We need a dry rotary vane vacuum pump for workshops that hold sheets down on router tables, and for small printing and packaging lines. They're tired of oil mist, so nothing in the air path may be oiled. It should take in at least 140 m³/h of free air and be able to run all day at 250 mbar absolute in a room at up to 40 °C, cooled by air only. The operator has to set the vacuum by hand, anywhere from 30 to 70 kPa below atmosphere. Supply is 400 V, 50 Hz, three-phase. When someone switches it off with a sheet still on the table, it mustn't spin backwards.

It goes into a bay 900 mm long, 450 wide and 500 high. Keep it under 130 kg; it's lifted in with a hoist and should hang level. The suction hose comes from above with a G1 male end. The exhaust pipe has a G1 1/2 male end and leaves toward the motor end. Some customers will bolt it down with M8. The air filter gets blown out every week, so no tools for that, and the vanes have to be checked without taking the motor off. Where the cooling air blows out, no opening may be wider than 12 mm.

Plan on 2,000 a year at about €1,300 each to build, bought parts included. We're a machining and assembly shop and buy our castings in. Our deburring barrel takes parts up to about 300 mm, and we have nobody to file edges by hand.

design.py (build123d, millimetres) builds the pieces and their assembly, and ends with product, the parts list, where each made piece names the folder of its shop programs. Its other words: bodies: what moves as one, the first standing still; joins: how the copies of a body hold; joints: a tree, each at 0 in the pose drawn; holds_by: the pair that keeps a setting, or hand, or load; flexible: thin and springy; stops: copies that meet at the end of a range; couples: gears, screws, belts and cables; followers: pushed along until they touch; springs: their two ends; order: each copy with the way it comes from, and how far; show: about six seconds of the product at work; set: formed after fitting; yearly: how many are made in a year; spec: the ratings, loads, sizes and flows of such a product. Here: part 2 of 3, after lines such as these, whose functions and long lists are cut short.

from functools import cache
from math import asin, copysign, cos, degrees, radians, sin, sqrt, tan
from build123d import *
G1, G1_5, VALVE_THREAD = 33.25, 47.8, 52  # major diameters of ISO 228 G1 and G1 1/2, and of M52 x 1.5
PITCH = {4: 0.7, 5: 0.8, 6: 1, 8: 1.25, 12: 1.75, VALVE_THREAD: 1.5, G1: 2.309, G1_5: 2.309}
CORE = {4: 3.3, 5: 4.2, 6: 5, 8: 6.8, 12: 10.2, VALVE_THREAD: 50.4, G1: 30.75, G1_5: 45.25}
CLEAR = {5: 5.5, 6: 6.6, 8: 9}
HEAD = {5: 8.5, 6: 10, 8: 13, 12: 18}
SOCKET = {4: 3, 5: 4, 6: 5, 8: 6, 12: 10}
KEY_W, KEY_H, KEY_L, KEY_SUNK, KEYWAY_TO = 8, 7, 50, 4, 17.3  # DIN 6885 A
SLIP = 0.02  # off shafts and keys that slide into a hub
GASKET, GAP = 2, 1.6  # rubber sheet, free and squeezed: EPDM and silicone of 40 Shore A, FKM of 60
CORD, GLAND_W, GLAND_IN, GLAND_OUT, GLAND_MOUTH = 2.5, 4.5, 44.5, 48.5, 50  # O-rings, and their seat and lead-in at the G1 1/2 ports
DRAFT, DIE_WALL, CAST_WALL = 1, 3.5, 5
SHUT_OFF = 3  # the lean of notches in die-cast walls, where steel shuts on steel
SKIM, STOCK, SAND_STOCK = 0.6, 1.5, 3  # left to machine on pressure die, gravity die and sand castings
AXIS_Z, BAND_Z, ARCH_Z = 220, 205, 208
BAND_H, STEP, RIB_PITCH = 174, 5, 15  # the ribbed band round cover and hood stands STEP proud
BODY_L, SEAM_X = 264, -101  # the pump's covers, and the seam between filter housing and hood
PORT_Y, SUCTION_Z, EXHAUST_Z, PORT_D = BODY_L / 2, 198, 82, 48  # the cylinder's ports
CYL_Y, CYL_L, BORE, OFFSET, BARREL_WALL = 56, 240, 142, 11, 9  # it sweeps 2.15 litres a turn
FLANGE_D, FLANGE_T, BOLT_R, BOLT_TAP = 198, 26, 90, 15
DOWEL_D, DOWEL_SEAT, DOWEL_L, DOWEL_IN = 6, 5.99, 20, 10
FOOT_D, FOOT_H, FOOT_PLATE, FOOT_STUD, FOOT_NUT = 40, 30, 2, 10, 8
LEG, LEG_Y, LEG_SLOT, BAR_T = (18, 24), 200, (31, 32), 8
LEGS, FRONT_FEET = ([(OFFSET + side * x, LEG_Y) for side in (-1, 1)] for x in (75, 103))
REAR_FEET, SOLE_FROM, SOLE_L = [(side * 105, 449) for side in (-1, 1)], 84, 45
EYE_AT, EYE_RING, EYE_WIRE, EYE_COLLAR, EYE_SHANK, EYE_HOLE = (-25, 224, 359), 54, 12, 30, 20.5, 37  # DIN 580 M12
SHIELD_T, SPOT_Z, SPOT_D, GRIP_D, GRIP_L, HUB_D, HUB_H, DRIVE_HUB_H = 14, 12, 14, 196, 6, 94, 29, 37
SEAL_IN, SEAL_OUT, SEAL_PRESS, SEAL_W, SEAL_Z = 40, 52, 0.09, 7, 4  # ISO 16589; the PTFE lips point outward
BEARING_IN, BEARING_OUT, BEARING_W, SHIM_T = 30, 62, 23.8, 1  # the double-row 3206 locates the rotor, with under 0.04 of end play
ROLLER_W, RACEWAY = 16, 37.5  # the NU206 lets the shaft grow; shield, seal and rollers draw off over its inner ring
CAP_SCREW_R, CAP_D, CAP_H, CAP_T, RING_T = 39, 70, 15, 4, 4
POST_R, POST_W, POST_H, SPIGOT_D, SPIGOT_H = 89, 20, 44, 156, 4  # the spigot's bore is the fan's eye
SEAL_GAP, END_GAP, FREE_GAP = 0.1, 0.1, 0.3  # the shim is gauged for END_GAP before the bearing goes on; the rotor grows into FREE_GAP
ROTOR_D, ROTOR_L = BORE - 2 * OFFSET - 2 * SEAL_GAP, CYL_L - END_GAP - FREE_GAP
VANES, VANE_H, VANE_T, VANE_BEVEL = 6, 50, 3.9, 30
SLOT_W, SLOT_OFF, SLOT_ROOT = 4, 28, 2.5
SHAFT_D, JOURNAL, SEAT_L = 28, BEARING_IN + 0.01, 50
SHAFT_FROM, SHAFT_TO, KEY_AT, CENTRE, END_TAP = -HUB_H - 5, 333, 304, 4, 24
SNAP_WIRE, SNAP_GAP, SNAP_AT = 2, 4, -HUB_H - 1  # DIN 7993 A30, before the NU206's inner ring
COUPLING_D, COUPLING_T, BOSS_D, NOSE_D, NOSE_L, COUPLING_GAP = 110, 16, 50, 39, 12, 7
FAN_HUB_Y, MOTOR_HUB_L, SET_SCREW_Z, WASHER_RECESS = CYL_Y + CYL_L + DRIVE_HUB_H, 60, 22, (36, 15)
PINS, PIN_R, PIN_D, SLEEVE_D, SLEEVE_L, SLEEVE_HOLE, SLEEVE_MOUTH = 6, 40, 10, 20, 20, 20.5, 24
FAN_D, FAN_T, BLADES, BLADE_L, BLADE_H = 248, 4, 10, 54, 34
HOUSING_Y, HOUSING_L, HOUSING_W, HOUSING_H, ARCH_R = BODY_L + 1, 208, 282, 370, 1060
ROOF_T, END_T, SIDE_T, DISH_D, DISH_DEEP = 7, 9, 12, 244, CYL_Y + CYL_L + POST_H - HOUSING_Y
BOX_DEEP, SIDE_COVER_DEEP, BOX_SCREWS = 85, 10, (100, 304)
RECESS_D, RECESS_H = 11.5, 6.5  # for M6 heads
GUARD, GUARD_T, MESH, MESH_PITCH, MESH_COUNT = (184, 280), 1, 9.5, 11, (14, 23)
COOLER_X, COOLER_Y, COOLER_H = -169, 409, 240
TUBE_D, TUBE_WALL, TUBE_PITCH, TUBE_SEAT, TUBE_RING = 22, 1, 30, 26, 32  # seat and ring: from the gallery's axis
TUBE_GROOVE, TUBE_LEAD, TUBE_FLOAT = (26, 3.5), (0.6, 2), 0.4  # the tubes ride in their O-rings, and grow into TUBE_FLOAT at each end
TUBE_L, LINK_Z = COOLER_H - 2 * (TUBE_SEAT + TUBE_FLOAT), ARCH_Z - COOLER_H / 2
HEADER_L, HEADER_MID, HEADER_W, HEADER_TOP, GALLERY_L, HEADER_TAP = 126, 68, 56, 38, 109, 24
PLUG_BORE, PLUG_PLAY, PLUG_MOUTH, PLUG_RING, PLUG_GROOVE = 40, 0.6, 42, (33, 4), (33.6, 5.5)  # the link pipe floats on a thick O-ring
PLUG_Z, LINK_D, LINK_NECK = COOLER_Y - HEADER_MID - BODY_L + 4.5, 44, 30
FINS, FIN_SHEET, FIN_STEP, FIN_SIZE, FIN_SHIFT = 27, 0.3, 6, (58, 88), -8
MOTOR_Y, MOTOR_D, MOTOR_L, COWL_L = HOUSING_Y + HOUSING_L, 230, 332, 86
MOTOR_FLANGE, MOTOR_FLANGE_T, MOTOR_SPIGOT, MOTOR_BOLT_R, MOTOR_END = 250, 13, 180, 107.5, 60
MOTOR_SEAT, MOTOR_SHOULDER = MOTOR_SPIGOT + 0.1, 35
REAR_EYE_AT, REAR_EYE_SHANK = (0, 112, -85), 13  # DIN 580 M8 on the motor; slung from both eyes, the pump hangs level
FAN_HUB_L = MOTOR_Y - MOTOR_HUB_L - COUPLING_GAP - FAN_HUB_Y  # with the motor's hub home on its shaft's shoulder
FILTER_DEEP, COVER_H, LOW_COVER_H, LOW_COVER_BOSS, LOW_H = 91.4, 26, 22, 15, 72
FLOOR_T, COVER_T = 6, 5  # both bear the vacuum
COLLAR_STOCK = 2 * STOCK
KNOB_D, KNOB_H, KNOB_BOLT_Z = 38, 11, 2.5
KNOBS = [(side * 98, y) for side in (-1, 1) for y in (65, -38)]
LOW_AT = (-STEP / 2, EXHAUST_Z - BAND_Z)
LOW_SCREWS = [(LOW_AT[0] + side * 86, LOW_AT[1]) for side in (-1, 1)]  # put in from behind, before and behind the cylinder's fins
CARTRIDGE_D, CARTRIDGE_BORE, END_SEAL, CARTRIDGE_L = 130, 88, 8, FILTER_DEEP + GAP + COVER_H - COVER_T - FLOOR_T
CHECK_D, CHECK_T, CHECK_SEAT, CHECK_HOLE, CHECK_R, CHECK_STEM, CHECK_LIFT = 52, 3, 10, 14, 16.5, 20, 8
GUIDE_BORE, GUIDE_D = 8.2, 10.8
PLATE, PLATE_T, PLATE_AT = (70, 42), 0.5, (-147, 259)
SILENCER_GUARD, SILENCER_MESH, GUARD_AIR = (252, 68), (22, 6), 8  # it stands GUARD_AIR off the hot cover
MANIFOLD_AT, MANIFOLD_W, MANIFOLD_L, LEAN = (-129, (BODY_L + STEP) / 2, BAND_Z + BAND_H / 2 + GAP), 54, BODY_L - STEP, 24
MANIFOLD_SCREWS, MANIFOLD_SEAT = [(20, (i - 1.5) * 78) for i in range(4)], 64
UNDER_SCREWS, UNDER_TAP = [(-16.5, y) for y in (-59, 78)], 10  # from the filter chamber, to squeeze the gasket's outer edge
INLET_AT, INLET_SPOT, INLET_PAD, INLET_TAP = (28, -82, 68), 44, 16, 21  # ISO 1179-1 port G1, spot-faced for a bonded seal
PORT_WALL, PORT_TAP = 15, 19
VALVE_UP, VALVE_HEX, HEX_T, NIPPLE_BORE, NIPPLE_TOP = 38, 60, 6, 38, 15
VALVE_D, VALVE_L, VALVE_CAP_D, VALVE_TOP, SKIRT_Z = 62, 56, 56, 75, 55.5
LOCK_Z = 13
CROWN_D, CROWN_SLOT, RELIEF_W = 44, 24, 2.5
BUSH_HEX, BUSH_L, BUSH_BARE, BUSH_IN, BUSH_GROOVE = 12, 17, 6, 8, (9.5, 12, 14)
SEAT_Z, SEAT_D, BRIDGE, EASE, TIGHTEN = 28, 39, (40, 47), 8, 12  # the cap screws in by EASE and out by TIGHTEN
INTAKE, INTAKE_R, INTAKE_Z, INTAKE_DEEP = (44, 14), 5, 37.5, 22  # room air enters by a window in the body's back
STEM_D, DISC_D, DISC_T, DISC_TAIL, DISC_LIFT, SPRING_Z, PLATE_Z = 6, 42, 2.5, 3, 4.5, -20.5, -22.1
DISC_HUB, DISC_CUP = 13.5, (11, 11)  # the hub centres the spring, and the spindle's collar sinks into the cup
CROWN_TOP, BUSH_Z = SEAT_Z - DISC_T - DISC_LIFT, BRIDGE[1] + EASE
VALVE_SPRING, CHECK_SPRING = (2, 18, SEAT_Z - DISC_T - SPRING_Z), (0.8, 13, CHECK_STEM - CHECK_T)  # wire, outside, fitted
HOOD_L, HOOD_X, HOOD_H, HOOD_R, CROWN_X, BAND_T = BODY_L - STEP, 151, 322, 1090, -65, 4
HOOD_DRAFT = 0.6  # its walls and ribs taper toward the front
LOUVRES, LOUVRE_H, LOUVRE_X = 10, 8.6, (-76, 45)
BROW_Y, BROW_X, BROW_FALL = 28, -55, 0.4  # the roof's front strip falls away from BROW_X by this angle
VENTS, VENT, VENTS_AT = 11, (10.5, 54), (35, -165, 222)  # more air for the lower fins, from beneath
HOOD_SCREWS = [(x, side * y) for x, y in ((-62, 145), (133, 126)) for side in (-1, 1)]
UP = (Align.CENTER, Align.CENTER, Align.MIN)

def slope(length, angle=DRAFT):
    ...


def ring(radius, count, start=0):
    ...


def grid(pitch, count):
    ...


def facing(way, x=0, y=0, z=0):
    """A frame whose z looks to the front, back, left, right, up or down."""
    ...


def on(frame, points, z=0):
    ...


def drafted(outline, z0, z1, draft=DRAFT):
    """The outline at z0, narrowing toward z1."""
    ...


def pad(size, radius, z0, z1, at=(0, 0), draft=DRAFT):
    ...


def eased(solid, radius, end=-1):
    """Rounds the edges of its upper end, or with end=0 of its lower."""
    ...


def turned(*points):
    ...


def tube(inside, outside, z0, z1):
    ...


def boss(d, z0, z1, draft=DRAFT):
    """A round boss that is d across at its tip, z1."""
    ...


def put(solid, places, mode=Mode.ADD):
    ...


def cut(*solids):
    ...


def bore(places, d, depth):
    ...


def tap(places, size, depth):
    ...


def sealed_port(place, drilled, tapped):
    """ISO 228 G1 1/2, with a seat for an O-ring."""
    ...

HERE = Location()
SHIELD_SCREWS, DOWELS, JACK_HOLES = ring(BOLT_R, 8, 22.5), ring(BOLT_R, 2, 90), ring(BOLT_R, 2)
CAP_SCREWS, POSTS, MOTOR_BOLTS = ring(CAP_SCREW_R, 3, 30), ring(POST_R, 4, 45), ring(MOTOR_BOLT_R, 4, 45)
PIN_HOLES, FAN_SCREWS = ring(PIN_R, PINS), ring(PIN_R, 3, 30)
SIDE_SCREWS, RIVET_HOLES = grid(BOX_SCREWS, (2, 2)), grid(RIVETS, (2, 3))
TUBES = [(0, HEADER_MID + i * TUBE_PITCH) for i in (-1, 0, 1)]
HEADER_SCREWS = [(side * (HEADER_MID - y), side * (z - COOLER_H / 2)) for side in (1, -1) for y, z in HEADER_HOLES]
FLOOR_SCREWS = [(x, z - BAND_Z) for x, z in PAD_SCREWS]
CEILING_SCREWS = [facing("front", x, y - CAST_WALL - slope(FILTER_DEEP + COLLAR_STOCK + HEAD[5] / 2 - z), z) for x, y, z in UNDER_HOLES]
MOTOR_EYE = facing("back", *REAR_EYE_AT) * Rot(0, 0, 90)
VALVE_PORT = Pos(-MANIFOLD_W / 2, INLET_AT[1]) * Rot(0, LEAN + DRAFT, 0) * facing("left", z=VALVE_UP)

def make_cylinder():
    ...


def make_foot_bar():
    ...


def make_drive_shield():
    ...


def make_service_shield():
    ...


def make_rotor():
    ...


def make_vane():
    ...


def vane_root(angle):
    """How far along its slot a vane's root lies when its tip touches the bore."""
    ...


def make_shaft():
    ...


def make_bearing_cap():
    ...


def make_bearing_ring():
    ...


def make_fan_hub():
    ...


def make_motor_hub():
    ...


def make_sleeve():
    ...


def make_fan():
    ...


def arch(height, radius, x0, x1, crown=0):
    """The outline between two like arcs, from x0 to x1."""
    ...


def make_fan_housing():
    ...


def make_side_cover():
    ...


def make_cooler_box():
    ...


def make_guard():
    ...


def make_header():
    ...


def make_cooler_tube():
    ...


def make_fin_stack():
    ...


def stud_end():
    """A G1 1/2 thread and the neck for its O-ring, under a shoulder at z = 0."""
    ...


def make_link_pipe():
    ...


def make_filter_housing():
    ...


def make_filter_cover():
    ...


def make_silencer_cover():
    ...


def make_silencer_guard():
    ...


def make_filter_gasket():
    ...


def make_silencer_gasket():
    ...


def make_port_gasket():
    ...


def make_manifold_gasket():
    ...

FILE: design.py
def make_check_disc():
    with BuildPart() as disc:
        add(tube(GUIDE_BORE, CHECK_D, 0, CHECK_T))
        add(tube(GUIDE_BORE, GUIDE_D, 0, CHECK_STEM - CHECK_LIFT))
    return disc.part


def fluted(d, count, z0, z1):
    """A round grip with a chamfered top."""
    with BuildPart() as grip:
        add(boss(d - slope(2 * (z1 - z0)), z0, z1))
        chamfer(grip.edges().group_by(Axis.Z)[-1], 1.5)
        put(Pos(d / 2 + 0.7, 0, z0) * Rot(0, -DRAFT, 0) * boss(2.2, z1 - z0, -1), PolarLocations(0, count, 180 / count), Mode.SUBTRACT)
    return grip.part


def make_knob():
    with BuildPart() as knob:
        add(fluted(KNOB_D, 24, 0, KNOB_H))
        cut(turned((9.7, 0), (16.2, 0), (16, KNOB_H - 3.2), (9.9, KNOB_H - 3.2)))
        cut(turned((9.5, KNOB_H), (10, KNOB_H - 0.6), (11, KNOB_H - 0.6), (11.5, KNOB_H)))
        cut(Pos(0, 0, KNOB_BOLT_Z) * make_knob_bolt())
    return knob.part


def make_rating_plate():
    return pad(PLATE, 3, 0, PLATE_T, draft=0)


# ---- Hood and manifold

@cache
def hood_body(wall=0):
    with BuildSketch() as outline:
        add(arch(HOOD_H - 2 * wall, HOOD_R, -200, HOOD_X - wall, CROWN_X))
        fillet(outline.vertices(), 4 if wall else 6)
    return drafted(outline.sketch, 0, HOOD_L - wall, HOOD_DRAFT)


def hood_opening():
    """The side that filter housing and manifold close."""
    edge, top = SEAM_X + 1, BAND_H / 2
    with BuildPart() as opening:
        with BuildSketch():
            Polygon((-300, -200), (edge, -200), (edge, top), (edge - 1, top + GAP), (edge - 1 + slope(100, LEAN - DRAFT), top + GAP + 100), (-300, 200), align=None)
        extrude(amount=HOOD_L + BAND_T)
    return opening.part


def hood_slots():
    """For the cylinder's legs"""
    return [pad((LEG_SLOT[0], 50), 0, 0, BODY_L - y + LEG_SLOT[1] / 2, (x, -HOOD_H / 2), SHUT_OFF) for x, y in LEGS]


def hood_brow():
    """What the step across the roof takes away."""
    pivot = Axis((BROW_X, HOOD_H / 2, 0), (0, 0, 1))
    with BuildPart() as brow:
        add(pad((2 * HOOD_X, 50), 0, BODY_L - BROW_Y, BODY_L, (0, HOOD_H / 2), 0))
        cut(hood_body().rotate(pivot, -BROW_FALL))
    return brow.part


def hood_room():
    arm = BODY_L - CYL_Y
    with BuildPart() as room:
        add(eased(hood_body(DIE_WALL), 1))
        put(boss(14, HOOD_L, arm), on(HERE, HOOD_SCREWS), Mode.SUBTRACT)
        put(pad((20, DIE_WALL), 0, HOOD_L, arm + 3, (10, 0)), [Location((x, y), copysign(90, y) * (x < 0)) for x, y in HOOD_SCREWS], Mode.SUBTRACT)
    return room.part


@cache
def hood_casting():
    front, rows, arm = HOOD_L + BAND_T, grid((0, RIB_PITCH), (1, LOUVRES)), BODY_L - CYL_Y
    with BuildPart() as hood:
        add(pad((2 * (HOOD_X + BAND_T), BAND_H + slope(2 * front, HOOD_DRAFT)), 5, 0, front, draft=HOOD_DRAFT))
        fillet(hood.edges().group_by(Axis.Z)[-1], 2)
        put(pad((300, LOUVRE_H), 0, front, 0, (LOUVRE_X[0] + 150, 0), HOOD_DRAFT), on(HERE, rows), Mode.SUBTRACT)
        add(eased(hood_body(), 1))
        cut(hood_room())
        cut(hood_opening())
        cut(*hood_slots(), hood_brow())
        put(pad(VENT, 2, 0, -32, draft=2), on(facing("front", *VENTS_AT), grid((RIB_PITCH, 0), (VENTS, 1))), Mode.SUBTRACT)
        put(pad((LOUVRE_X[1] - LOUVRE_X[0], LOUVRE_H), 0, front, HOOD_L - DIE_WALL, (sum(LOUVRE_X) / 2, 0), HOOD_DRAFT), on(HERE, rows), Mode.SUBTRACT)
        put(boss(RECESS_D, HOOD_L, HOOD_L - RECESS_H, 2), on(HERE, HOOD_SCREWS), Mode.SUBTRACT)
        put(boss(CLEAR[6], arm, HOOD_L - RECESS_H), on(HERE, HOOD_SCREWS), Mode.SUBTRACT)
    return hood.part


def make_hood():
    with BuildPart() as hood:
        add(hood_casting())
        bore([facing("back", EYE_AT[0], HOOD_H / 2, BODY_L - EYE_AT[1])], EYE_HOLE, 10)
    return hood.part


def manifold_body(wall=0):
    """It leans toward the hood, and carries on the hood's roof."""
    size = (MANIFOLD_W * cos(radians(LEAN)) - 2 * wall + slope(40), MANIFOLD_L - 2 * wall)
    with BuildPart() as body:
        add(Pos(slope(slope(MANIFOLD_W / 2), LEAN), 0) * Rot(0, LEAN, 0) * pad(size, 3.5, -20, 100))
        add(Pos(-Vector(MANIFOLD_AT)) * facing("front", 0, BODY_L, BAND_Z - wall) * hood_body(), mode=Mode.INTERSECT)
        split(bisect_by=Plane.XY.offset(-STOCK))
    return body.part


def manifold_room():
    with BuildPart() as room:
        add(manifold_body(CAST_WALL))
        cut(*[pad((70, 15), 7, 80, -10, (x + 27.5, y), 1.2) for x, y in MANIFOLD_SCREWS[1:3]])  # webs round the screws
        cut(*[pad((70, 35), 7, 80, -10, (x + 27.5, y + copysign(10, y)), 1.2) for x, y in MANIFOLD_SCREWS[::3]])
        cut(pad((120, 100), 0, 80, INLET_AT[2] - INLET_PAD, (INLET_AT[0], INLET_AT[1] - 26), 3))  # pads for the threads
        for width, y in ((58, INLET_AT[1]), (16, UNDER_SCREWS[1][1])):
            cut(Rot(0, LEAN, 0) * pad((2 * PORT_WALL + 3, width), 5, 100, -30, (-MANIFOLD_W / 2 * cos(radians(LEAN)), y)))
    return room.part


def manifold_casting():
    with BuildPart() as casting:
        add(manifold_body())
        cut(manifold_room())
    return casting.part


def make_manifold():
    with BuildPart() as manifold:
        add(manifold_casting())
        split(bisect_by=Plane.XY)
        bore(on(HERE, MANIFOLD_SCREWS, MANIFOLD_SEAT), CLEAR[5], MANIFOLD_SEAT)
        bore(on(HERE, MANIFOLD_SCREWS, MANIFOLD_SEAT + 10), 9.5, 10)
        tap([facing("down", *place) for place in UNDER_SCREWS], 5, UNDER_TAP)
        cut(Pos(INLET_AT) * tube(0, INLET_SPOT, 0, 10))
        bore([Pos(INLET_AT)], CORE[G1], INLET_TAP + 3.5)
        bore([Pos(INLET_AT)], G1, INLET_TAP)
        sealed_port(VALVE_PORT, PORT_TAP + 3.5, PORT_TAP)
    return manifold.part


# ---- Regulating valve; z runs out from the manifold's face

def nipple_profile():
    r, neck, corner = VALVE_THREAD / 2, VALVE_THREAD / 2 - 1.2, VALVE_HEX / 2 + 4
    return [*stud_end(), (corner, 0), (corner, HEX_T), (neck, HEX_T), (neck, HEX_T + RELIEF_W), (r, HEX_T + RELIEF_W), (r, NIPPLE_TOP - 1), (r - 1, NIPPLE_TOP),
            (CROWN_D / 2, NIPPLE_TOP), (CROWN_D / 2, CROWN_TOP)]


def make_valve_nipple():
    with BuildPart() as nipple:
        add(turned((NIPPLE_BORE / 2, -PORT_WALL), *nipple_profile(), (NIPPLE_BORE / 2, CROWN_TOP)))
        add(hexagon(VALVE_HEX, -PORT_WALL, CROWN_TOP), mode=Mode.INTERSECT)
        with Locations((0, 0, NIPPLE_TOP)), PolarLocations(0, 2, angular_range=180):  # the open disc rests on the crown, and air passes its slots
            Box(VALVE_HEX, CROWN_SLOT, CROWN_TOP, align=UP, mode=Mode.SUBTRACT)
    return nipple.part


def make_valve_body():
    with BuildPart() as body:
        add(tube(8, VALVE_D, HEX_T, VALVE_L))
        chamfer([e for e in body.edges().filter_by(GeomType.CIRCLE) if e.radius > SEAT_D / 2], 0.8)
        cut(tube(0, VALVE_THREAD, HEX_T, NIPPLE_TOP + 4), tube(0, CORE[VALVE_THREAD], HEX_T, SEAT_Z))
        cut(tube(0, SEAT_D, HEX_T, BRIDGE[0]), tube(0, VALVE_CAP_D + 2, BRIDGE[1], VALVE_L))
        cut(facing("left", -VALVE_D / 2, 0, INTAKE_Z) * pad(INTAKE, INTAKE_R, -INTAKE_DEEP, 0, draft=0))
        bore([facing("right", VALVE_D / 2, 0, LOCK_Z)], 4, 10)
    return body.part


def spindle_profile():
    stem, collar, end = STEM_D / 2 - 0.03, BRIDGE[0] - TIGHTEN, BUSH_Z + BUSH_IN
    return [(stem - 0.5, PLATE_Z - 3.4), (stem, PLATE_Z - 2.9), (stem, PLATE_Z - 0.75), (2.5, PLATE_Z - 0.75), (2.5, PLATE_Z), (stem, PLATE_Z), (stem, collar - 2), (5, collar - 2),
            (5, collar), (3.1, collar), (3.1, collar + 2), (4, collar + 2), (4, end - 0.8), (3.2, end)]


def make_valve_spindle():
    outside = spindle_profile()
    return turned((0, outside[0][1]), *outside, (0, outside[-1][1]))


def make_valve_disc():
    with BuildPart() as disc:
        add(tube(STEM_D, DISC_D, SEAT_Z - DISC_T, SEAT_Z))
        add(tube(STEM_D, DISC_HUB, DISC_TAIL, SEAT_Z))
        bore([Pos(Z=SEAT_Z)], *DISC_CUP)
    return disc.part


def make_cap_bush():
    with BuildPart() as bush:
        add(hexagon(BUSH_HEX, 0, BUSH_L))
        cut(tube(BUSH_GROOVE[0], 2 * BUSH_HEX, *BUSH_GROOVE[1:]))
        tap([facing("down")], 8, BUSH_IN + 2)
    return bush.part


def make_valve_cap():
    roof = BUSH_Z + BUSH_L
    with BuildPart() as cap:
        add(fluted(VALVE_CAP_D, 40, SKIRT_Z, VALVE_TOP))
        cut(boss(VALVE_CAP_D - 6.5, SKIRT_Z, roof), boss(42, VALVE_TOP, VALVE_TOP - 0.4, 30))
        add(boss(BUSH_HEX + 6, roof, BUSH_Z + BUSH_BARE))
        cut(Pos(Z=BUSH_Z) * make_cap_bush(), tube(0, BUSH_GROOVE[0] - 1, BUSH_Z, roof))
    return cap.part


def spring(wire, outside, fitted):
    return tube(outside - 2 * wire, outside, 0, fitted)


def make_valve_spring():
    return spring(*VALVE_SPRING)


def make_check_spring():
    return spring(*CHECK_SPRING)


# ---- Bought parts

def hexagon(flats, z0, z1):
    with BuildPart() as prism:
        with BuildSketch(Plane.XY.offset(z0)):
            RegularPolygon(flats / 2, 6, major_radius=False)
        extrude(amount=z1 - z0)
    return prism.part


def socketed(d, top, *solids):
    with BuildPart() as screw:
        add(solids)
        cut(hexagon(d, top - 0.7 * d, top))
    return screw.part


@cache
def make_cap_screw(d, length):
    return socketed(SOCKET[d], d, tube(0, d, -length, 0), tube(0, HEAD[d], 0, d))


def make_countersunk_screw():
    return socketed(5, 0, turned((0, 0), (8.95, 0), (4, -4.95), (4, -25), (0, -25)))


def make_set_screw(d, length):
    return socketed(d / 2, 0, tube(0, d, -length, 0))


def make_shoulder_screw(d, length, thread, reach):
    """ISO 7379; the shoulder seats on z = 0."""
    return socketed(d / 2, length + 0.7 * d, tube(0, thread, -reach, 0), tube(0, d - 0.02, 0, length), tube(0, round(1.6 * d), length, length + 0.7 * d))


def make_hex_bolt(d, length, flats, head):
    with BuildPart() as bolt:
        add([hexagon(flats, 0, head), tube(0, d, -length, 0)])
    return bolt.part


def make_knob_bolt():
    return make_hex_bolt(8, 45, 13, 5.3)


def make_rivet():
    grip = DIE_WALL + GUARD_T
    return turned((0, 0.5), (1.2, 0.5), (1.2, 1.7), (3, 1.3), (4.2, 0.5), (4.2, 0), (2, 0), (2, -grip), (2.9, -grip), (2.9, -grip - 2), (2, -grip - 4), (0, -grip - 4))


def make_key():
    with BuildPart() as key:
        with BuildSketch():
            SlotOverall(KEY_L - SLIP, KEY_W - SLIP)
        extrude(amount=KEY_H)
        chamfer(key.edges().filter_by(Plane.XY), 0.3)
    return key.part


def make_clip():
    with BuildPart() as clip:
        add(tube(5, 11, 0, 0.7))
        Box(11, 4.1, 2, align=(Align.MIN, Align.CENTER, Align.CENTER), mode=Mode.SUBTRACT)
    return clip.part


def make_snap_ring():
    gap = degrees(2 * asin(SNAP_GAP / BEARING_IN))
    with BuildPart() as snap:
        Torus(BEARING_IN / 2, SNAP_WIRE / 2, major_angle=360 - gap, rotation=(0, 0, gap / 2))
    return snap.part


def make_shaft_seal():
    lip, rim = SEAL_IN / 2, (SEAL_OUT + SEAL_PRESS) / 2
    return turned((lip + 1.5, 0), (rim, 0), (rim, SEAL_W), (rim - 2, SEAL_W), (rim - 2, 2), (lip + 2.2, 2), (lip + 1, 6), (lip, 6), (lip, 5))


def make_roller_ring():
    with BuildPart() as outer:
        add([tube(52.5, BEARING_OUT, 0, ROLLER_W), tube(RACEWAY + 0.04, BEARING_OUT, 3, ROLLER_W - 3)])
    return outer.part


def make_eye_bolt(d=12, shank=EYE_SHANK):
    k = d / 12
    with BuildPart() as eye:
        add(turned((0, -shank), (d / 2, -shank), (d / 2, 0), (k * EYE_COLLAR / 2, 0), (k * EYE_COLLAR / 2, k * 4.5), (k * 3, k * 10), (0, k * 10)))
        with Locations(facing("front", z=k * (EYE_RING / 2 + 0.5))):
            Torus(k * (EYE_RING - EYE_WIRE) / 2, k * EYE_WIRE / 2)
    return eye.part


def make_foot_stud():
    return turned((0, -FOOT_PLATE), (FOOT_D / 2, -FOOT_PLATE), (FOOT_D / 2, 0), (4, 0), (4, FOOT_STUD), (0, FOOT_STUD))


def make_foot_sole():
    """Tapped M8, to anchor the pump."""
    return turned((0, FOOT_NUT), (4, FOOT_NUT), (4, 0), (FOOT_D / 2, 0), (FOOT_D / 2, FOOT_PLATE), (6, FOOT_PLATE), (6, FOOT_NUT + 1), (0, FOOT_NUT + 1))


def make_foot():
    with BuildPart() as foot:
        add(tube(0, FOOT_D, FOOT_PLATE, FOOT_H - FOOT_PLATE))
        cut(tube(0, 12, 0, FOOT_NUT + 1))
    return foot.part


def make_cartridge():
    pleats = [p for pair in zip(ring(CARTRIDGE_D / 2 - 2, 36), ring(CARTRIDGE_BORE / 2 + 4, 36, 5)) for p in pair]
    with BuildPart() as cartridge:
        with BuildSketch(Plane.XY.offset(END_SEAL - 1)):
            Polygon(*pleats, align=None)
            Circle(CARTRIDGE_BORE / 2, mode=Mode.SUBTRACT)
        extrude(amount=CARTRIDGE_L - 2 * (END_SEAL - 1))
    return cartridge.part


def make_motor_frame():
    rim = COWL_L - MOTOR_L
    with BuildPart() as frame:
        with BuildSketch(Plane.XY.offset(-62)):
            Circle(MOTOR_D / 2 - 20)
            with PolarLocations(MOTOR_D / 2 - 14, 36):
                Rectangle(16, 3.5)
        extrude(amount=rim + 62 - 15)
        with Locations((0, 0, rim - 4)), PolarLocations(MOTOR_D / 2 - 12, 4):  # lugs for the cowl
            Box(21, 14, 22)
        add([tube(0, MOTOR_SPIGOT, -62, 4), tube(0, MOTOR_FLANGE, -MOTOR_FLANGE_T, 0)])
        bore(on(HERE, MOTOR_BOLTS), 15, MOTOR_FLANGE_T)
        with Locations(facing("left", z=-106)):  # terminal box and lid
            add([pad((122, 100), 6, 70, 138, draft=0), pad((128, 106), 8, 138, 150, draft=3)])
        add(facing("front", -120, -61, -106) * hexagon(27, 0, 16))  # cable gland
        add(MOTOR_EYE * tube(0, 24, -20, 0))
        bore([MOTOR_EYE], 8, BOLT_TAP)
        cut(tube(0, SHAFT_D + 0.2, rim, 4), tube(0, MOTOR_SHOULDER + 0.2, -12, 0), tube(0, MOTOR_SPIGOT - 20, -3, 4))
    return frame.part


def make_motor_cowl():
    with BuildPart() as cowl:
        add(tube(0, MOTOR_D, -MOTOR_L, COWL_L - MOTOR_L))
        fillet(cowl.edges().group_by(Axis.Z)[0], 14)
        offset(amount=-1.2, openings=cowl.faces().sort_by(Axis.Z)[-1])
        with BuildSketch(Plane.XY.offset(-MOTOR_L)):
            for x in range(-72, 73, 12):
                with Locations((x, 0)):
                    Rectangle(8, 2 * sqrt(85**2 - x**2))
        extrude(amount=2, mode=Mode.SUBTRACT)
        put(facing("right", MOTOR_D / 2, 0, COWL_L - MOTOR_L - 9) * hexagon(8, -0.5, 4), PolarLocations(0, 4))
    return cowl.part


def make_motor_shaft():
    with BuildPart() as shaft:
        add(tube(0, SHAFT_D - SLIP, COWL_L - MOTOR_L + 0.1, MOTOR_END))  # IEC 60072 shaft end, 28 j6
        add(tube(0, MOTOR_SHOULDER, -10, 0))
        add(facing("right", SHAFT_D / 2 - KEY_SUNK, 0, MOTOR_END / 2 + 2) * Rot(0, 0, 90) * make_key())
    return shaft.part


# ---- Assembly

def forward(y):
    return facing("front", 0, y, AXIS_Z)


def rearward(y):
    return facing("back", 0, y, AXIS_Z)


SERVICE, DRIVE, ROTOR = forward(CYL_Y), rearward(CYL_Y + CYL_L), forward(CYL_Y + CYL_L - END_GAP)
COUPLING, FAN = rearward(FAN_HUB_Y + FAN_HUB_L), forward(FAN_HUB_Y + FAN_HUB_L - COUPLING_T)
MOTOR = forward(MOTOR_Y)
BOX, SIDE = (facing(way, side * HOUSING_W / 2, HOUSING_Y + HOUSING_L / 2, ARCH_Z) for way, side in (("left", -1), ("right", 1)))
FILTER, COVERS = facing("left", SEAM_X, PORT_Y, BAND_Z), facing("left", SEAM_X - FILTER_DEEP - GAP, PORT_Y, BAND_Z)
HOOD, MANIFOLD = facing("front", 0, BODY_L, BAND_Z), Pos(MANIFOLD_AT)
VALVE, CHECK = MANIFOLD * VALVE_PORT, FILTER * Pos(0, LOW_AT[1], CHECK_SEAT)
HEADERS = [Pos(COOLER_X, COOLER_Y - HEADER_MID, LINK_Z), facing("down", COOLER_X, COOLER_Y + HEADER_MID, LINK_Z + COOLER_H)]
LINK, CARTRIDGE = HEADERS[0] * facing("front"), FILTER * Pos(0, SUCTION_Z - BAND_Z, FLOOR_T)
LOCATING, ROLLERS = DRIVE * Pos(Z=DRIVE_HUB_H - BEARING_W), SERVICE * Pos(Z=HUB_H - ROLLER_W)
VANE_ANGLES = [i * 360 / VANES for i in range(VANES)]
SQUEEZED, FLIP = Pos(Z=-(GASKET + GAP) / 2), Rot(180, 0, 0)


def copies(piece, places):
    return [place * piece for place in places]


if __name__ == "__main__":
    assembly = Compound(children=[
        Pos(0, CYL_Y, AXIS_Z) * make_cylinder(),  # Cylinder-1
        DRIVE * make_drive_shield(),  # Drive shield-1
        SERVICE * make_service_shield(),  # Service shield-1
        *copies(tube(0, DOWEL_D, 0, DOWEL_L), on(DRIVE, DOWELS, -DOWEL_IN) + on(SERVICE, DOWELS, -DOWEL_IN)),  # Dowel
        *copies(make_cap_screw(8, 25), on(DRIVE, SHIELD_SCREWS, SPOT_Z) + on(SERVICE, SHIELD_SCREWS, SPOT_Z)),  # Shield screw
        *copies(make_shaft_seal(), [end * Pos(Z=SEAL_Z) for end in (DRIVE, SERVICE)]),  # Shaft seal
        LOCATING * tube(BEARING_IN, 42, 0, BEARING_W),  # Bearing inner ring-1
        LOCATING * tube(42.2, BEARING_OUT, 0, BEARING_W),  # Bearing outer ring-1
        LOCATING * Pos(Z=-SHIM_T) * tube(BEARING_IN + 0.1, 40, 0, SHIM_T),  # Shim-1
        ROLLERS * tube(BEARING_IN, RACEWAY, 0, ROLLER_W),  # Roller bearing inner ring-1
        ROLLERS * make_roller_ring(),  # Roller bearing outer ring-1
        rearward(CYL_Y + SNAP_AT) * make_snap_ring(),  # Snap ring-1
        DRIVE * Pos(Z=DRIVE_HUB_H) * make_bearing_ring(),  # Clamp ring-1
        SERVICE * Pos(Z=HUB_H) * make_bearing_cap(),  # Bearing cap-1
        *copies(make_cap_screw(6, 16), on(DRIVE, CAP_SCREWS, DRIVE_HUB_H + RING_T) + on(SERVICE, CAP_SCREWS, HUB_H + CAP_T)),  # Cap screw
        rearward(CYL_Y) * make_shaft(),  # Shaft-1
        ROTOR * make_rotor(),  # Rotor-1
        *copies(make_vane(), [ROTOR * Rot(0, 0, angle) * Pos(vane_root(angle), SLOT_OFF) for angle in VANE_ANGLES]),  # Vane
        rearward(CYL_Y) * facing("right", SHAFT_D / 2 - KEY_SUNK, 0, KEY_AT) * Rot(0, 0, 90) * make_key(),  # Key-1
        rearward(FAN_HUB_Y) * make_fan_hub(),  # Fan hub-1
        FAN * make_fan(),  # Fan-1
        *copies(make_cap_screw(6, 16), on(FAN, [(x, -y) for x, y in FAN_SCREWS], FAN_T)),  # Fan screw
        COUPLING * Pos(Z=-WASHER_RECESS[1]) * tube(13, 35, 0, 5),  # End washer-1
        COUPLING * Pos(Z=5 - WASHER_RECESS[1]) * make_cap_screw(12, 25),  # End screw-1
        *copies(make_shoulder_screw(PIN_D, SLEEVE_L, 8, 13), on(COUPLING, PIN_HOLES)),  # Coupling pin
        *copies(make_sleeve(), on(COUPLING, PIN_HOLES)),  # Sleeve
        MOTOR * make_motor_hub(),  # Motor hub-1
        MOTOR * facing("right", SHAFT_D / 2 - KEY_SUNK + KEY_H + 8, 0, SET_SCREW_Z) * make_set_screw(8, 8),  # Hub set screw-1
        MOTOR * make_motor_frame(),  # Motor frame-1
        MOTOR * make_motor_cowl(),  # Motor cowl-1
        MOTOR * make_motor_shaft(),  # Motor shaft-1
        *copies(tube(13, 24, 0, 2.5), on(rearward(MOTOR_Y), MOTOR_BOLTS, MOTOR_FLANGE_T)),  # Motor washer
        *copies(make_hex_bolt(12, 35, 18, 7.5), on(rearward(MOTOR_Y), MOTOR_BOLTS, MOTOR_FLANGE_T + 2.5)),  # Motor bolt
        Pos(0, HOUSING_Y, AXIS_Z) * make_fan_housing(),  # Fan housing-1
        *copies(make_countersunk_screw(), on(DRIVE, POSTS, POST_H + END_T - 0.05)),  # Post screw
        *copies(make_foot_stud(), on(HERE, FRONT_FEET + REAR_FEET, FOOT_H)),  # Foot stud
        *copies(make_foot(), on(HERE, FRONT_FEET + REAR_FEET)),  # Foot
        *copies(make_foot_sole(), on(HERE, FRONT_FEET + REAR_FEET)),  # Foot sole
        Pos(0, LEG_Y, FOOT_H) * make_foot_bar(),  # Foot bar-1
        *copies(make_cap_screw(8, 20), [facing("down", *place, FOOT_H) for place in LEGS]),  # Bar screw
        FILTER * make_filter_housing(),  # Filter housing-1
        FILTER * SQUEEZED * make_port_gasket(),  # Port gasket-1
        *copies(make_cap_screw(8, 20), on(FILTER, FLOOR_SCREWS, FLOOR_T)),  # Housing screw
        CARTRIDGE * make_cartridge(),  # Filter cartridge-1
        *copies(tube(CARTRIDGE_BORE, CARTRIDGE_D, -1, END_SEAL - 1), [CARTRIDGE, CARTRIDGE * Pos(Z=CARTRIDGE_L) * FLIP]),  # Cartridge seal
        FILTER * Pos(Z=FILTER_DEEP) * make_filter_gasket(),  # Filter gasket-1
        COVERS * make_filter_cover(),  # Filter cover-1
        *copies(make_knob(), on(COVERS, KNOBS, COVER_H)),  # Knob
        *copies(make_knob_bolt(), on(COVERS, KNOBS, COVER_H + KNOB_BOLT_Z)),  # Knob bolt
        CHECK * make_check_disc(),  # Check disc-1
        CHECK * Pos(Z=CHECK_T) * make_check_spring(),  # Check spring-1
        CHECK * make_shoulder_screw(8, CHECK_STEM, 6, 11),  # Check stem-1
        COVERS * SQUEEZED * make_silencer_gasket(),  # Silencer gasket-1
        COVERS * make_silencer_cover(),  # Silencer cover-1
        *copies(make_cap_screw(6, 100), [place * FLIP for place in on(FILTER, LOW_SCREWS, 4)]),  # Silencer screw
        COVERS * Pos(LOW_AT[0], LOW_AT[1], LOW_COVER_H + GUARD_AIR) * make_silencer_guard(),  # Silencer guard-1
        *copies(make_cap_screw(5, 8), on(COVERS, LOW_SCREWS, LOW_COVER_H + GUARD_AIR + GUARD_T)),  # Guard screw
        Pos(SEAM_X - FILTER_DEEP - COLLAR_STOCK, 0) * Rot(0, 0, DRAFT) * facing("front", PLATE_AT[0] - SEAM_X + FILTER_DEEP + COLLAR_STOCK, 0, PLATE_AT[1]) * make_rating_plate(),  # Rating plate-1
        MANIFOLD * SQUEEZED * make_manifold_gasket(),  # Manifold gasket-1
        MANIFOLD * make_manifold(),  # Manifold-1
        *copies(make_cap_screw(5, 75), on(MANIFOLD, MANIFOLD_SCREWS, MANIFOLD_SEAT)),  # Manifold screw
        *copies(make_cap_screw(5, 16), [FILTER * place for place in CEILING_SCREWS]),  # Ceiling screw
        VALVE * Rot(0, 0, 30) * make_valve_nipple(),  # Valve nipple-1
        VALVE * make_valve_body(),  # Valve body-1
        VALVE * facing("right", VALVE_THREAD / 2 + 4, 0, LOCK_Z) * make_set_screw(4, 4),  # Valve set screw-1
        VALVE * make_valve_spindle(),  # Valve spindle-1
        VALVE * Pos(Z=BUSH_Z) * make_cap_bush(),  # Cap bush-1
        VALVE * make_valve_cap(),  # Valve cap-1
        VALVE * make_valve_disc(),  # Valve disc-1
        VALVE * Pos(Z=SPRING_Z) * make_valve_spring(),  # Valve spring-1
        VALVE * Pos(Z=PLATE_Z) * tube(6.4, 18, 0, SPRING_Z - PLATE_Z),  # Spring plate-1
        VALVE * Pos(Z=PLATE_Z - 0.7) * make_clip(),  # Clip-1
        *copies(make_header(), HEADERS),  # Header
        *copies(make_cooler_tube(), on(HEADERS[0], TUBES, TUBE_SEAT + TUBE_FLOAT)),  # Cooler tube
        Pos(COOLER_X, COOLER_Y, ARCH_Z - (FINS - 1) * FIN_STEP / 2) * make_fin_stack(),  # Fin stack-1
        LINK * make_link_pipe(),  # Link pipe-1
        *copies(Torus((TUBE_D - 1 + CORD) / 2, CORD / 2), [place for header in HEADERS for place in on(header, TUBES, TUBE_RING)]),  # Tube O-ring
        *copies(Torus((GLAND_IN - 0.5 + CORD) / 2, CORD / 2), [LINK * Pos(Z=-CORD), VALVE * Pos(Z=-CORD)]),  # Port O-ring
        LINK * Pos(Z=PLUG_Z) * Torus(sum(PLUG_RING) / 2, PLUG_RING[1] / 2),  # Plug O-ring-1
        *copies(make_cap_screw(8, 70), on(facing("left", -HOUSING_W / 2, COOLER_Y, ARCH_Z), HEADER_SCREWS, HEADER_W)),  # Header screw
        BOX * make_cooler_box(),  # Cooler box-1
        BOX * Pos(Z=BOX_DEEP - DIE_WALL - GUARD_T) * make_guard(),  # Guard-1
        *copies(make_rivet(), on(BOX, RIVET_HOLES, BOX_DEEP)),  # Rivet
        *copies(make_cap_screw(6, 90), on(BOX, SIDE_SCREWS, BOX_DEEP - RECESS_H)),  # Box screw
        SIDE * make_side_cover(),  # Side cover-1
        *copies(make_cap_screw(6, 16), on(SIDE, SIDE_SCREWS, SIDE_COVER_DEEP - RECESS_H)),  # Side screw
        HOOD * make_hood(),  # Hood-1
        *copies(make_cap_screw(6, 55), on(HOOD, HOOD_SCREWS, HOOD_L - RECESS_H)),  # Hood screw
        Pos(EYE_AT) * Rot(0, 0, 50) * make_eye_bolt(),  # Eye bolt-1
        MOTOR * MOTOR_EYE * make_eye_bolt(8, REAR_EYE_SHANK),  # Rear eye bolt-1
    ])

GREY, BLACK = "#8f948f paint", "black plastic"
A380, A356, IRON = "aluminium A380", "aluminium A356", "cast iron"
MADE = {
    "Cylinder": (IRON, "dark grey paint"), "Drive shield": (IRON, "dark grey paint"), "Service shield": (IRON, "dark grey paint"),
    "Rotor": (IRON, IRON), "Vane": ("graphite", "graphite"), "Shaft": ("steel C45", "steel"),
    "Bearing cap": (A380, "aluminium"), "Clamp ring": ("mild steel S235", "zinc steel"),
    "Fan hub": (IRON, "blackened steel"), "Motor hub": (IRON, "blackened steel"), "Sleeve": ("rubber NBR", "black rubber"), "Fan": (A380, "aluminium"),
    "Fan housing": (A356, GREY), "Cooler box": (A380, GREY), "Side cover": (A380, GREY), "Guard": ("steel DC01", "zinc steel"), "Silencer guard": ("steel DC01", "zinc steel"),
    "Header": ("aluminium 6063-T6", "aluminium"), "Cooler tube": ("copper", "copper"), "Fin stack": ("copper", "copper"), "Link pipe": ("aluminium 6061-T6", "aluminium"),
    "Filter housing": (A356, GREY), "Filter cover": (A380, GREY), "Silencer cover": (A380, GREY), "Manifold": (A356, GREY), "Hood": (A380, GREY),
    "Filter gasket": ("rubber EPDM", "black rubber"), "Manifold gasket": ("rubber EPDM", "black rubber"),
    "Port gasket": ("rubber FKM", "black rubber"), "Silencer gasket": ("silicone", "black rubber"),
    "Check disc": ("PTFE", "white plastic"), "Check spring": ("stainless steel 304", "stainless steel"),
    "Knob": ("PA6-GF30", BLACK), "Rating plate": ("aluminium 5052-H32", "aluminium"),
    "Valve nipple": ("brass C360", "brass"), "Valve body": ("aluminium 6061-T6", "black"), "Valve spindle": ("stainless steel 303", "stainless steel"),
    "Valve disc": ("brass C360", "brass"), "Valve spring": ("spring steel", "steel"), "Valve cap": ("PA6", BLACK), "Cap bush": ("brass C360", "brass"),
    "Foot bar": ("mild steel S235", "zinc steel"),
}
# All screws but the knobs' go in with threadlocker
STANDARD = {
    "Dowel": "ISO2338 6x20", "Shield screw": "ISO4762 M8x25", "Cap screw": "ISO4762 M6x16", "Fan screw": "ISO4762 M6x16", "End screw": "ISO4762 M12x25",
    "Hub set screw": "ISO4026 M8x8", "Motor washer": "ISO7089 M12", "Motor bolt": "ISO4017 M12x35", "Post screw": "ISO10642 M8x25", "Housing screw": "ISO4762 M8x20",
    "Knob bolt": "ISO4017 M8x45", "Silencer screw": "ISO4762 M6x100", "Guard screw": "ISO4762 M5x8", "Manifold screw": "ISO4762 M5x75", "Valve set screw": "ISO4026 M4x4", "Clip": "DIN6799 5",
    "Header screw": "ISO4762 M8x70", "Ceiling screw": "ISO4762 M5x16", "Box screw": "ISO4762 M6x90", "Side screw": "ISO4762 M6x16", "Hood screw": "ISO4762 M6x55",
    "Bar screw": "ISO4762 M8x20", "Tube O-ring": "ORING 21x2.5", "Port O-ring": "ORING 44x2.5", "Plug O-ring": "ORING 33x4",
}
CARTRIDGE_NAME = "pleated paper air filter cartridge 130 x 88 x 110, soft EPDM end seals, for 120 C"
BEARING_NAME = "double-row angular contact ball bearing 3206-2RS C3, 30 x 62 x 23.8, 30 kN, FKM seals and grease for 160 C"
ROLLER_NAME = "separable roller bearing NU206 E C3, 30 x 62 x 16, rollers held in the outer ring, 44 kN"  # packed with the same grease, anew at each check of the vanes
# Sold without a lead: the installer wires the motor in delta and earths it, through its gland, from fuses, contactor and overload relay
MOTOR_NAME, FOOT_NAME = "IEC induction motor 112M B5, 4 kW, 1440 rpm, 400/690 V three-phase, with thermal protector and side terminal box", "EPDM rubber buffer 40 x 30, stud M8 x 10 and tapped hole"


def thread(d, z0, z1, male=True):
    return {"male": male, "d": d, "pitch": PITCH[d], "from": [0, 0, z0], "to": [0, 0, z1]}


def port(frame, d, depth=PORT_TAP):
    return {**thread(d, 0, 0, False), "from": frame.position, "to": (frame * Pos(Z=-depth)).position}


def bought(name, material, finish, grams, *threads):
    return {"bought": name, "material": material, "finish": finish, "grams": grams, "threads": threads}


def named(piece, count=1, first=1):
    return [f"{piece}-{first + i}" for i in range(count)]


def fit(piece, way, travel, count=1, first=1):
    return {"put": [piece] if piece[0] == "@" else named(piece, count, first), "from": way, "travel": travel}


def group(name, base, *steps):
    return {"group": name, "steps": [{"put": base}, *steps]}


def at(frame, z):
    return (frame * Pos(Z=z)).position


PIECES = {name: {"folder": name.lower().replace(" ", "_"), "material": material, "finish": finish} for name, (material, finish) in MADE.items()}
PIECES["Valve nipple"]["threads"] = [thread(G1_5, -PORT_WALL, -GLAND_W), thread(VALVE_THREAD, HEX_T + RELIEF_W, NIPPLE_TOP)]
PIECES["Valve body"]["threads"] = [thread(VALVE_THREAD, HEX_T, NIPPLE_TOP + 1, False), thread(8, *BRIDGE, False)]
PIECES["Valve spindle"]["threads"] = [thread(8, BRIDGE[0] - TIGHTEN + 2, BUSH_Z + BUSH_IN)]
PIECES["Cap bush"]["threads"] = [thread(8, 0, BUSH_IN + 2, False)]
PIECES["Link pipe"]["threads"] = [thread(G1_5, -PORT_WALL, -GLAND_W)]
PIECES["Header"]["threads"] = [port(facing("front"), G1_5, HEADER_TAP)]
PIECES["Manifold"]["threads"] = [port(VALVE_PORT, G1_5), port(Pos(INLET_AT), G1, INLET_TAP)]
FRONT, BACK, LEFT, RIGHT, ABOVE, BELOW = (0, -1, 0), (0, 1, 0), (-1, 0, 0), (1, 0, 0), (0, 0, 1), (0, 0, -1)
OUT, (WEAKEST, STRONGEST) = Plane(VALVE).z_dir, (360 * travel / PITCH[8] for travel in (-EASE, TIGHTEN))
SLOTS = [Plane(ROTOR * Rot(0, 0, angle) * Pos(0, SLOT_OFF, ROTOR_L / 2)) for angle in VANE_ANGLES]

product = {
    "name": "Dry rotary vane vacuum pump",
    "yearly": 2000,

    "pieces": {
        **PIECES, **{name: {"bought": size, **({"finish": "zinc steel"} if "screw" in name else {"material": "rubber FKM"} if "O-ring" in name else {})} for name, size in STANDARD.items()},
        "Motor frame": bought(MOTOR_NAME, "aluminium", GREY, 29000, port(MOTOR_EYE, 8, BOLT_TAP)),
        "Motor cowl": bought(MOTOR_NAME, "mild steel", GREY, 840),
        "Motor shaft": bought(MOTOR_NAME, "steel C45", "steel", 1530),
        "Bearing inner ring": bought(BEARING_NAME, "bearing steel 100Cr6", "steel", 110),
        "Bearing outer ring": bought(BEARING_NAME, "bearing steel 100Cr6", "steel", 180),
        "Roller bearing inner ring": bought(ROLLER_NAME, "bearing steel 100Cr6", "steel", 50),
        "Roller bearing outer ring": bought(ROLLER_NAME, "bearing steel 100Cr6", "steel", 150),
        "Shaft seal": bought("rotary shaft seal 40 x 52 x 7, PTFE lip for dry running, 10 bar", "PTFE", "dark grey plastic", 18),
        "Snap ring": {**bought("round wire snap ring DIN 7993 A30, on a shaft 30, wire 2", "spring steel", "steel", 2.2), "flexible": True},
        "Shim": bought("shim ring 30 x 40 x 1, steel", "steel", "steel", 4),
        "Key": bought("parallel key DIN6885 A 8 x 7 x 50, steel C45", "steel C45", "steel", 21),
        "End washer": bought("hardened clamping washer DIN6340 M12, 35 x 5", "alloy steel", "blackened steel", 32),
        "Spring plate": bought("large washer ISO7093 M6, 18 x 1.6", "steel", "zinc steel", 3),
        "Coupling pin": bought("shoulder screw 10 x 20, M8, ISO 7379, 12.9", "alloy steel", "blackened steel", 27, thread(8, 0, -13)),
        "Check stem": bought("shoulder screw 8 x 20, M6, ISO 7379, 12.9", "alloy steel", "blackened steel", 15, thread(6, 0, -11)),
        "Rivet": {**bought("ISO 15977 blind rivet, 4 by 8 long", "aluminium", "aluminium", 0.5), "set": True},
        "Eye bolt": bought("eye bolt DIN580 M12, 340 kg, steel C15E, zinc-plated", "forged steel C15E", "zinc steel", 163, thread(12, 0, -EYE_SHANK)),
        "Rear eye bolt": bought("eye bolt DIN580 M8, 140 kg, steel C15E, zinc-plated", "forged steel C15E", "zinc steel", 50, thread(8, 0, -REAR_EYE_SHANK)),
        "Foot": bought(FOOT_NAME, "rubber EPDM", "black rubber", 40),
        "Foot stud": bought(FOOT_NAME, "steel", "zinc steel", 24, thread(8, 0, FOOT_STUD)),
        "Foot sole": bought(FOOT_NAME, "steel", "zinc steel", 22, thread(8, 0, FOOT_NUT, False)),
        "Filter cartridge": bought(CARTRIDGE_NAME, "filter paper", "#d9c27a plastic", 160),
        "Cartridge seal": bought(CARTRIDGE_NAME, "rubber EPDM", "black rubber", 60),
    },
    "bodies": {
        "frame": ["Cylinder-1"],
        "motor": ["Motor shaft-1", "Motor hub-1", "Hub set screw-1"],
        "rotor": ["Shaft-1", "Rotor-1", "Shim-1", "Key-1", "Fan hub-1", "Fan-1", "End washer-1", "End screw-1",
                  "Bearing inner ring-1", "Roller bearing inner ring-1", "Snap ring-1", *named("Fan screw", 3), *named("Coupling pin", PINS), *named("Sleeve", PINS)],
        **{vane.lower(): [vane] for vane in named("Vane", VANES)},
        "setting": ["Valve spindle-1", "Cap bush-1", "Valve cap-1", "Spring plate-1", "Clip-1"],  # the bush is bonded on its thread with strong threadlocker
        "bleed": ["Valve disc-1"],
        "check": ["Check disc-1"],
    },
    "joins": [
        ["Rotor-1", "Shaft-1", "press"],  # shrunk on hot; its outside and faces are then ground between the shaft's centres
        ["Shaft seal-1", "Drive shield-1", "press"], ["Shaft seal-2", "Service shield-1", "press"],
        ["Bearing inner ring-1", "Shaft-1", "press"], ["Roller bearing inner ring-1", "Shaft-1", "press"], *[[dowel, "Cylinder-1", "press"] for dowel in named("Dowel", 4)],
        *[[knob, bolt, "overmould"] for knob, bolt in zip(named("Knob", 4), named("Knob bolt", 4))],
        *[["Fin stack-1", pipe, "solder"] for pipe in named("Cooler tube", 3)],
        ["Valve cap-1", "Cap bush-1", "overmould"], ["Rating plate-1", "Filter housing-1", "glue"],
        ["Filter gasket-1", "Filter housing-1", "glue"],  # self-adhesive, so that it stays when the cover comes off
    ],
    "joints": [
        *[{"name": name, "type": "hinge", "on": "frame", "moves": name, "at": [0, y, AXIS_Z], "axis": BACK} for name, y in (("motor", MOTOR_Y), ("rotor", CYL_Y))],
        *[{"name": vane, "type": "slide", "on": "rotor", "moves": vane, "at": slot.origin, "axis": slot.x_dir,
           "range": [end(map(vane_root, range(360))) - vane_root(angle) for end in (min, max)]} for vane, slot, angle in zip(named("vane", VANES), SLOTS, VANE_ANGLES)],
        {"name": "setting", "type": "screw", "on": "frame", "moves": "setting", "at": VALVE.position, "axis": OUT, "pitch": PITCH[8], "range": [WEAKEST, STRONGEST],
         "holds_by": ["Valve spindle-1", "Valve body-1"]},  # the spring loads their dry thread
        {"name": "bleed", "type": "slide", "on": "frame", "moves": "bleed", "at": VALVE.position, "axis": -OUT, "range": [0, DISC_LIFT], "holds_by": "load"},
        {"name": "check", "type": "slide", "on": "frame", "moves": "check", "at": CHECK.position, "axis": LEFT, "range": [0, CHECK_LIFT], "holds_by": "load"},
    ],
    "couples": [{"follows": "rotor", "drive": "motor", "ratio": 1, "between": ["Sleeve-1", "Motor hub-1"]}],
    "followers": [{"joint": vane.lower(), "between": [vane, "Cylinder-1"], "toward": 1} for vane in named("Vane", VANES)],  # thrown out by centrifugal force
    "stops": [
        {"joint": "setting", "at": WEAKEST, "between": ["Cap bush-1", "Valve body-1"]}, {"joint": "setting", "at": STRONGEST, "between": ["Valve spindle-1", "Valve body-1"]},
        {"joint": "bleed", "at": 0, "between": ["Valve disc-1", "Valve body-1"]}, {"joint": "bleed", "at": DISC_LIFT, "between": ["Valve disc-1", "Valve nipple-1"]},
        {"joint": "check", "at": 0, "between": ["Check disc-1", "Filter housing-1"]}, {"joint": "check", "at": CHECK_LIFT, "between": ["Check disc-1", "Check stem-1"]},
    ],
    "springs": [
        {"copy": "Valve spring-1", "from": ["setting", at(VALVE, SPRING_Z)], "to": ["bleed", at(VALVE, SEAT_Z - DISC_T)]},
        {"copy": "Check spring-1", "from": ["check", at(CHECK, CHECK_T)], "to": ["frame", at(CHECK, CHECK_STEM)]},
    ],
    "order": [
        {"put": ["Cylinder-1"]}, fit("Dowel", BACK, 15, 2), fit("Dowel", FRONT, 15, 2, 3),
        group("drive shield", ["Drive shield-1"], fit("Shaft seal", BACK, 40)), fit("@drive shield", BACK, 20), fit("Shield screw", BACK, 55, 8),
        group("rotor", ["Shaft-1"], fit("Rotor", FRONT, 280)), fit("@rotor", FRONT, 360), fit("Shim", BACK, 95),
        {"put": ["Bearing inner ring-1", "Bearing outer ring-1"], "from": BACK, "travel": 95}, fit("Clamp ring", BACK, 80), fit("Cap screw", BACK, 85, 3),
        fit("Roller bearing inner ring", FRONT, 25), fit("Snap ring", FRONT, 10), fit("Vane", FRONT, 280, VANES),
        group("service shield", ["Service shield-1"], fit("Shaft seal", FRONT, 40, 1, 2), fit("Roller bearing outer ring", FRONT, 25), fit("Bearing cap", FRONT, 10), fit("Cap screw", FRONT, 30, 3, 4)),
        fit("@service shield", FRONT, 40), fit("Shield screw", FRONT, 50, 8, 9),
        fit("Key", RIGHT, 10), fit("Fan housing", BACK, 140), {"put": named("Post screw", 4), "path": [[0, 70, 0], [220, 0, 0]]},
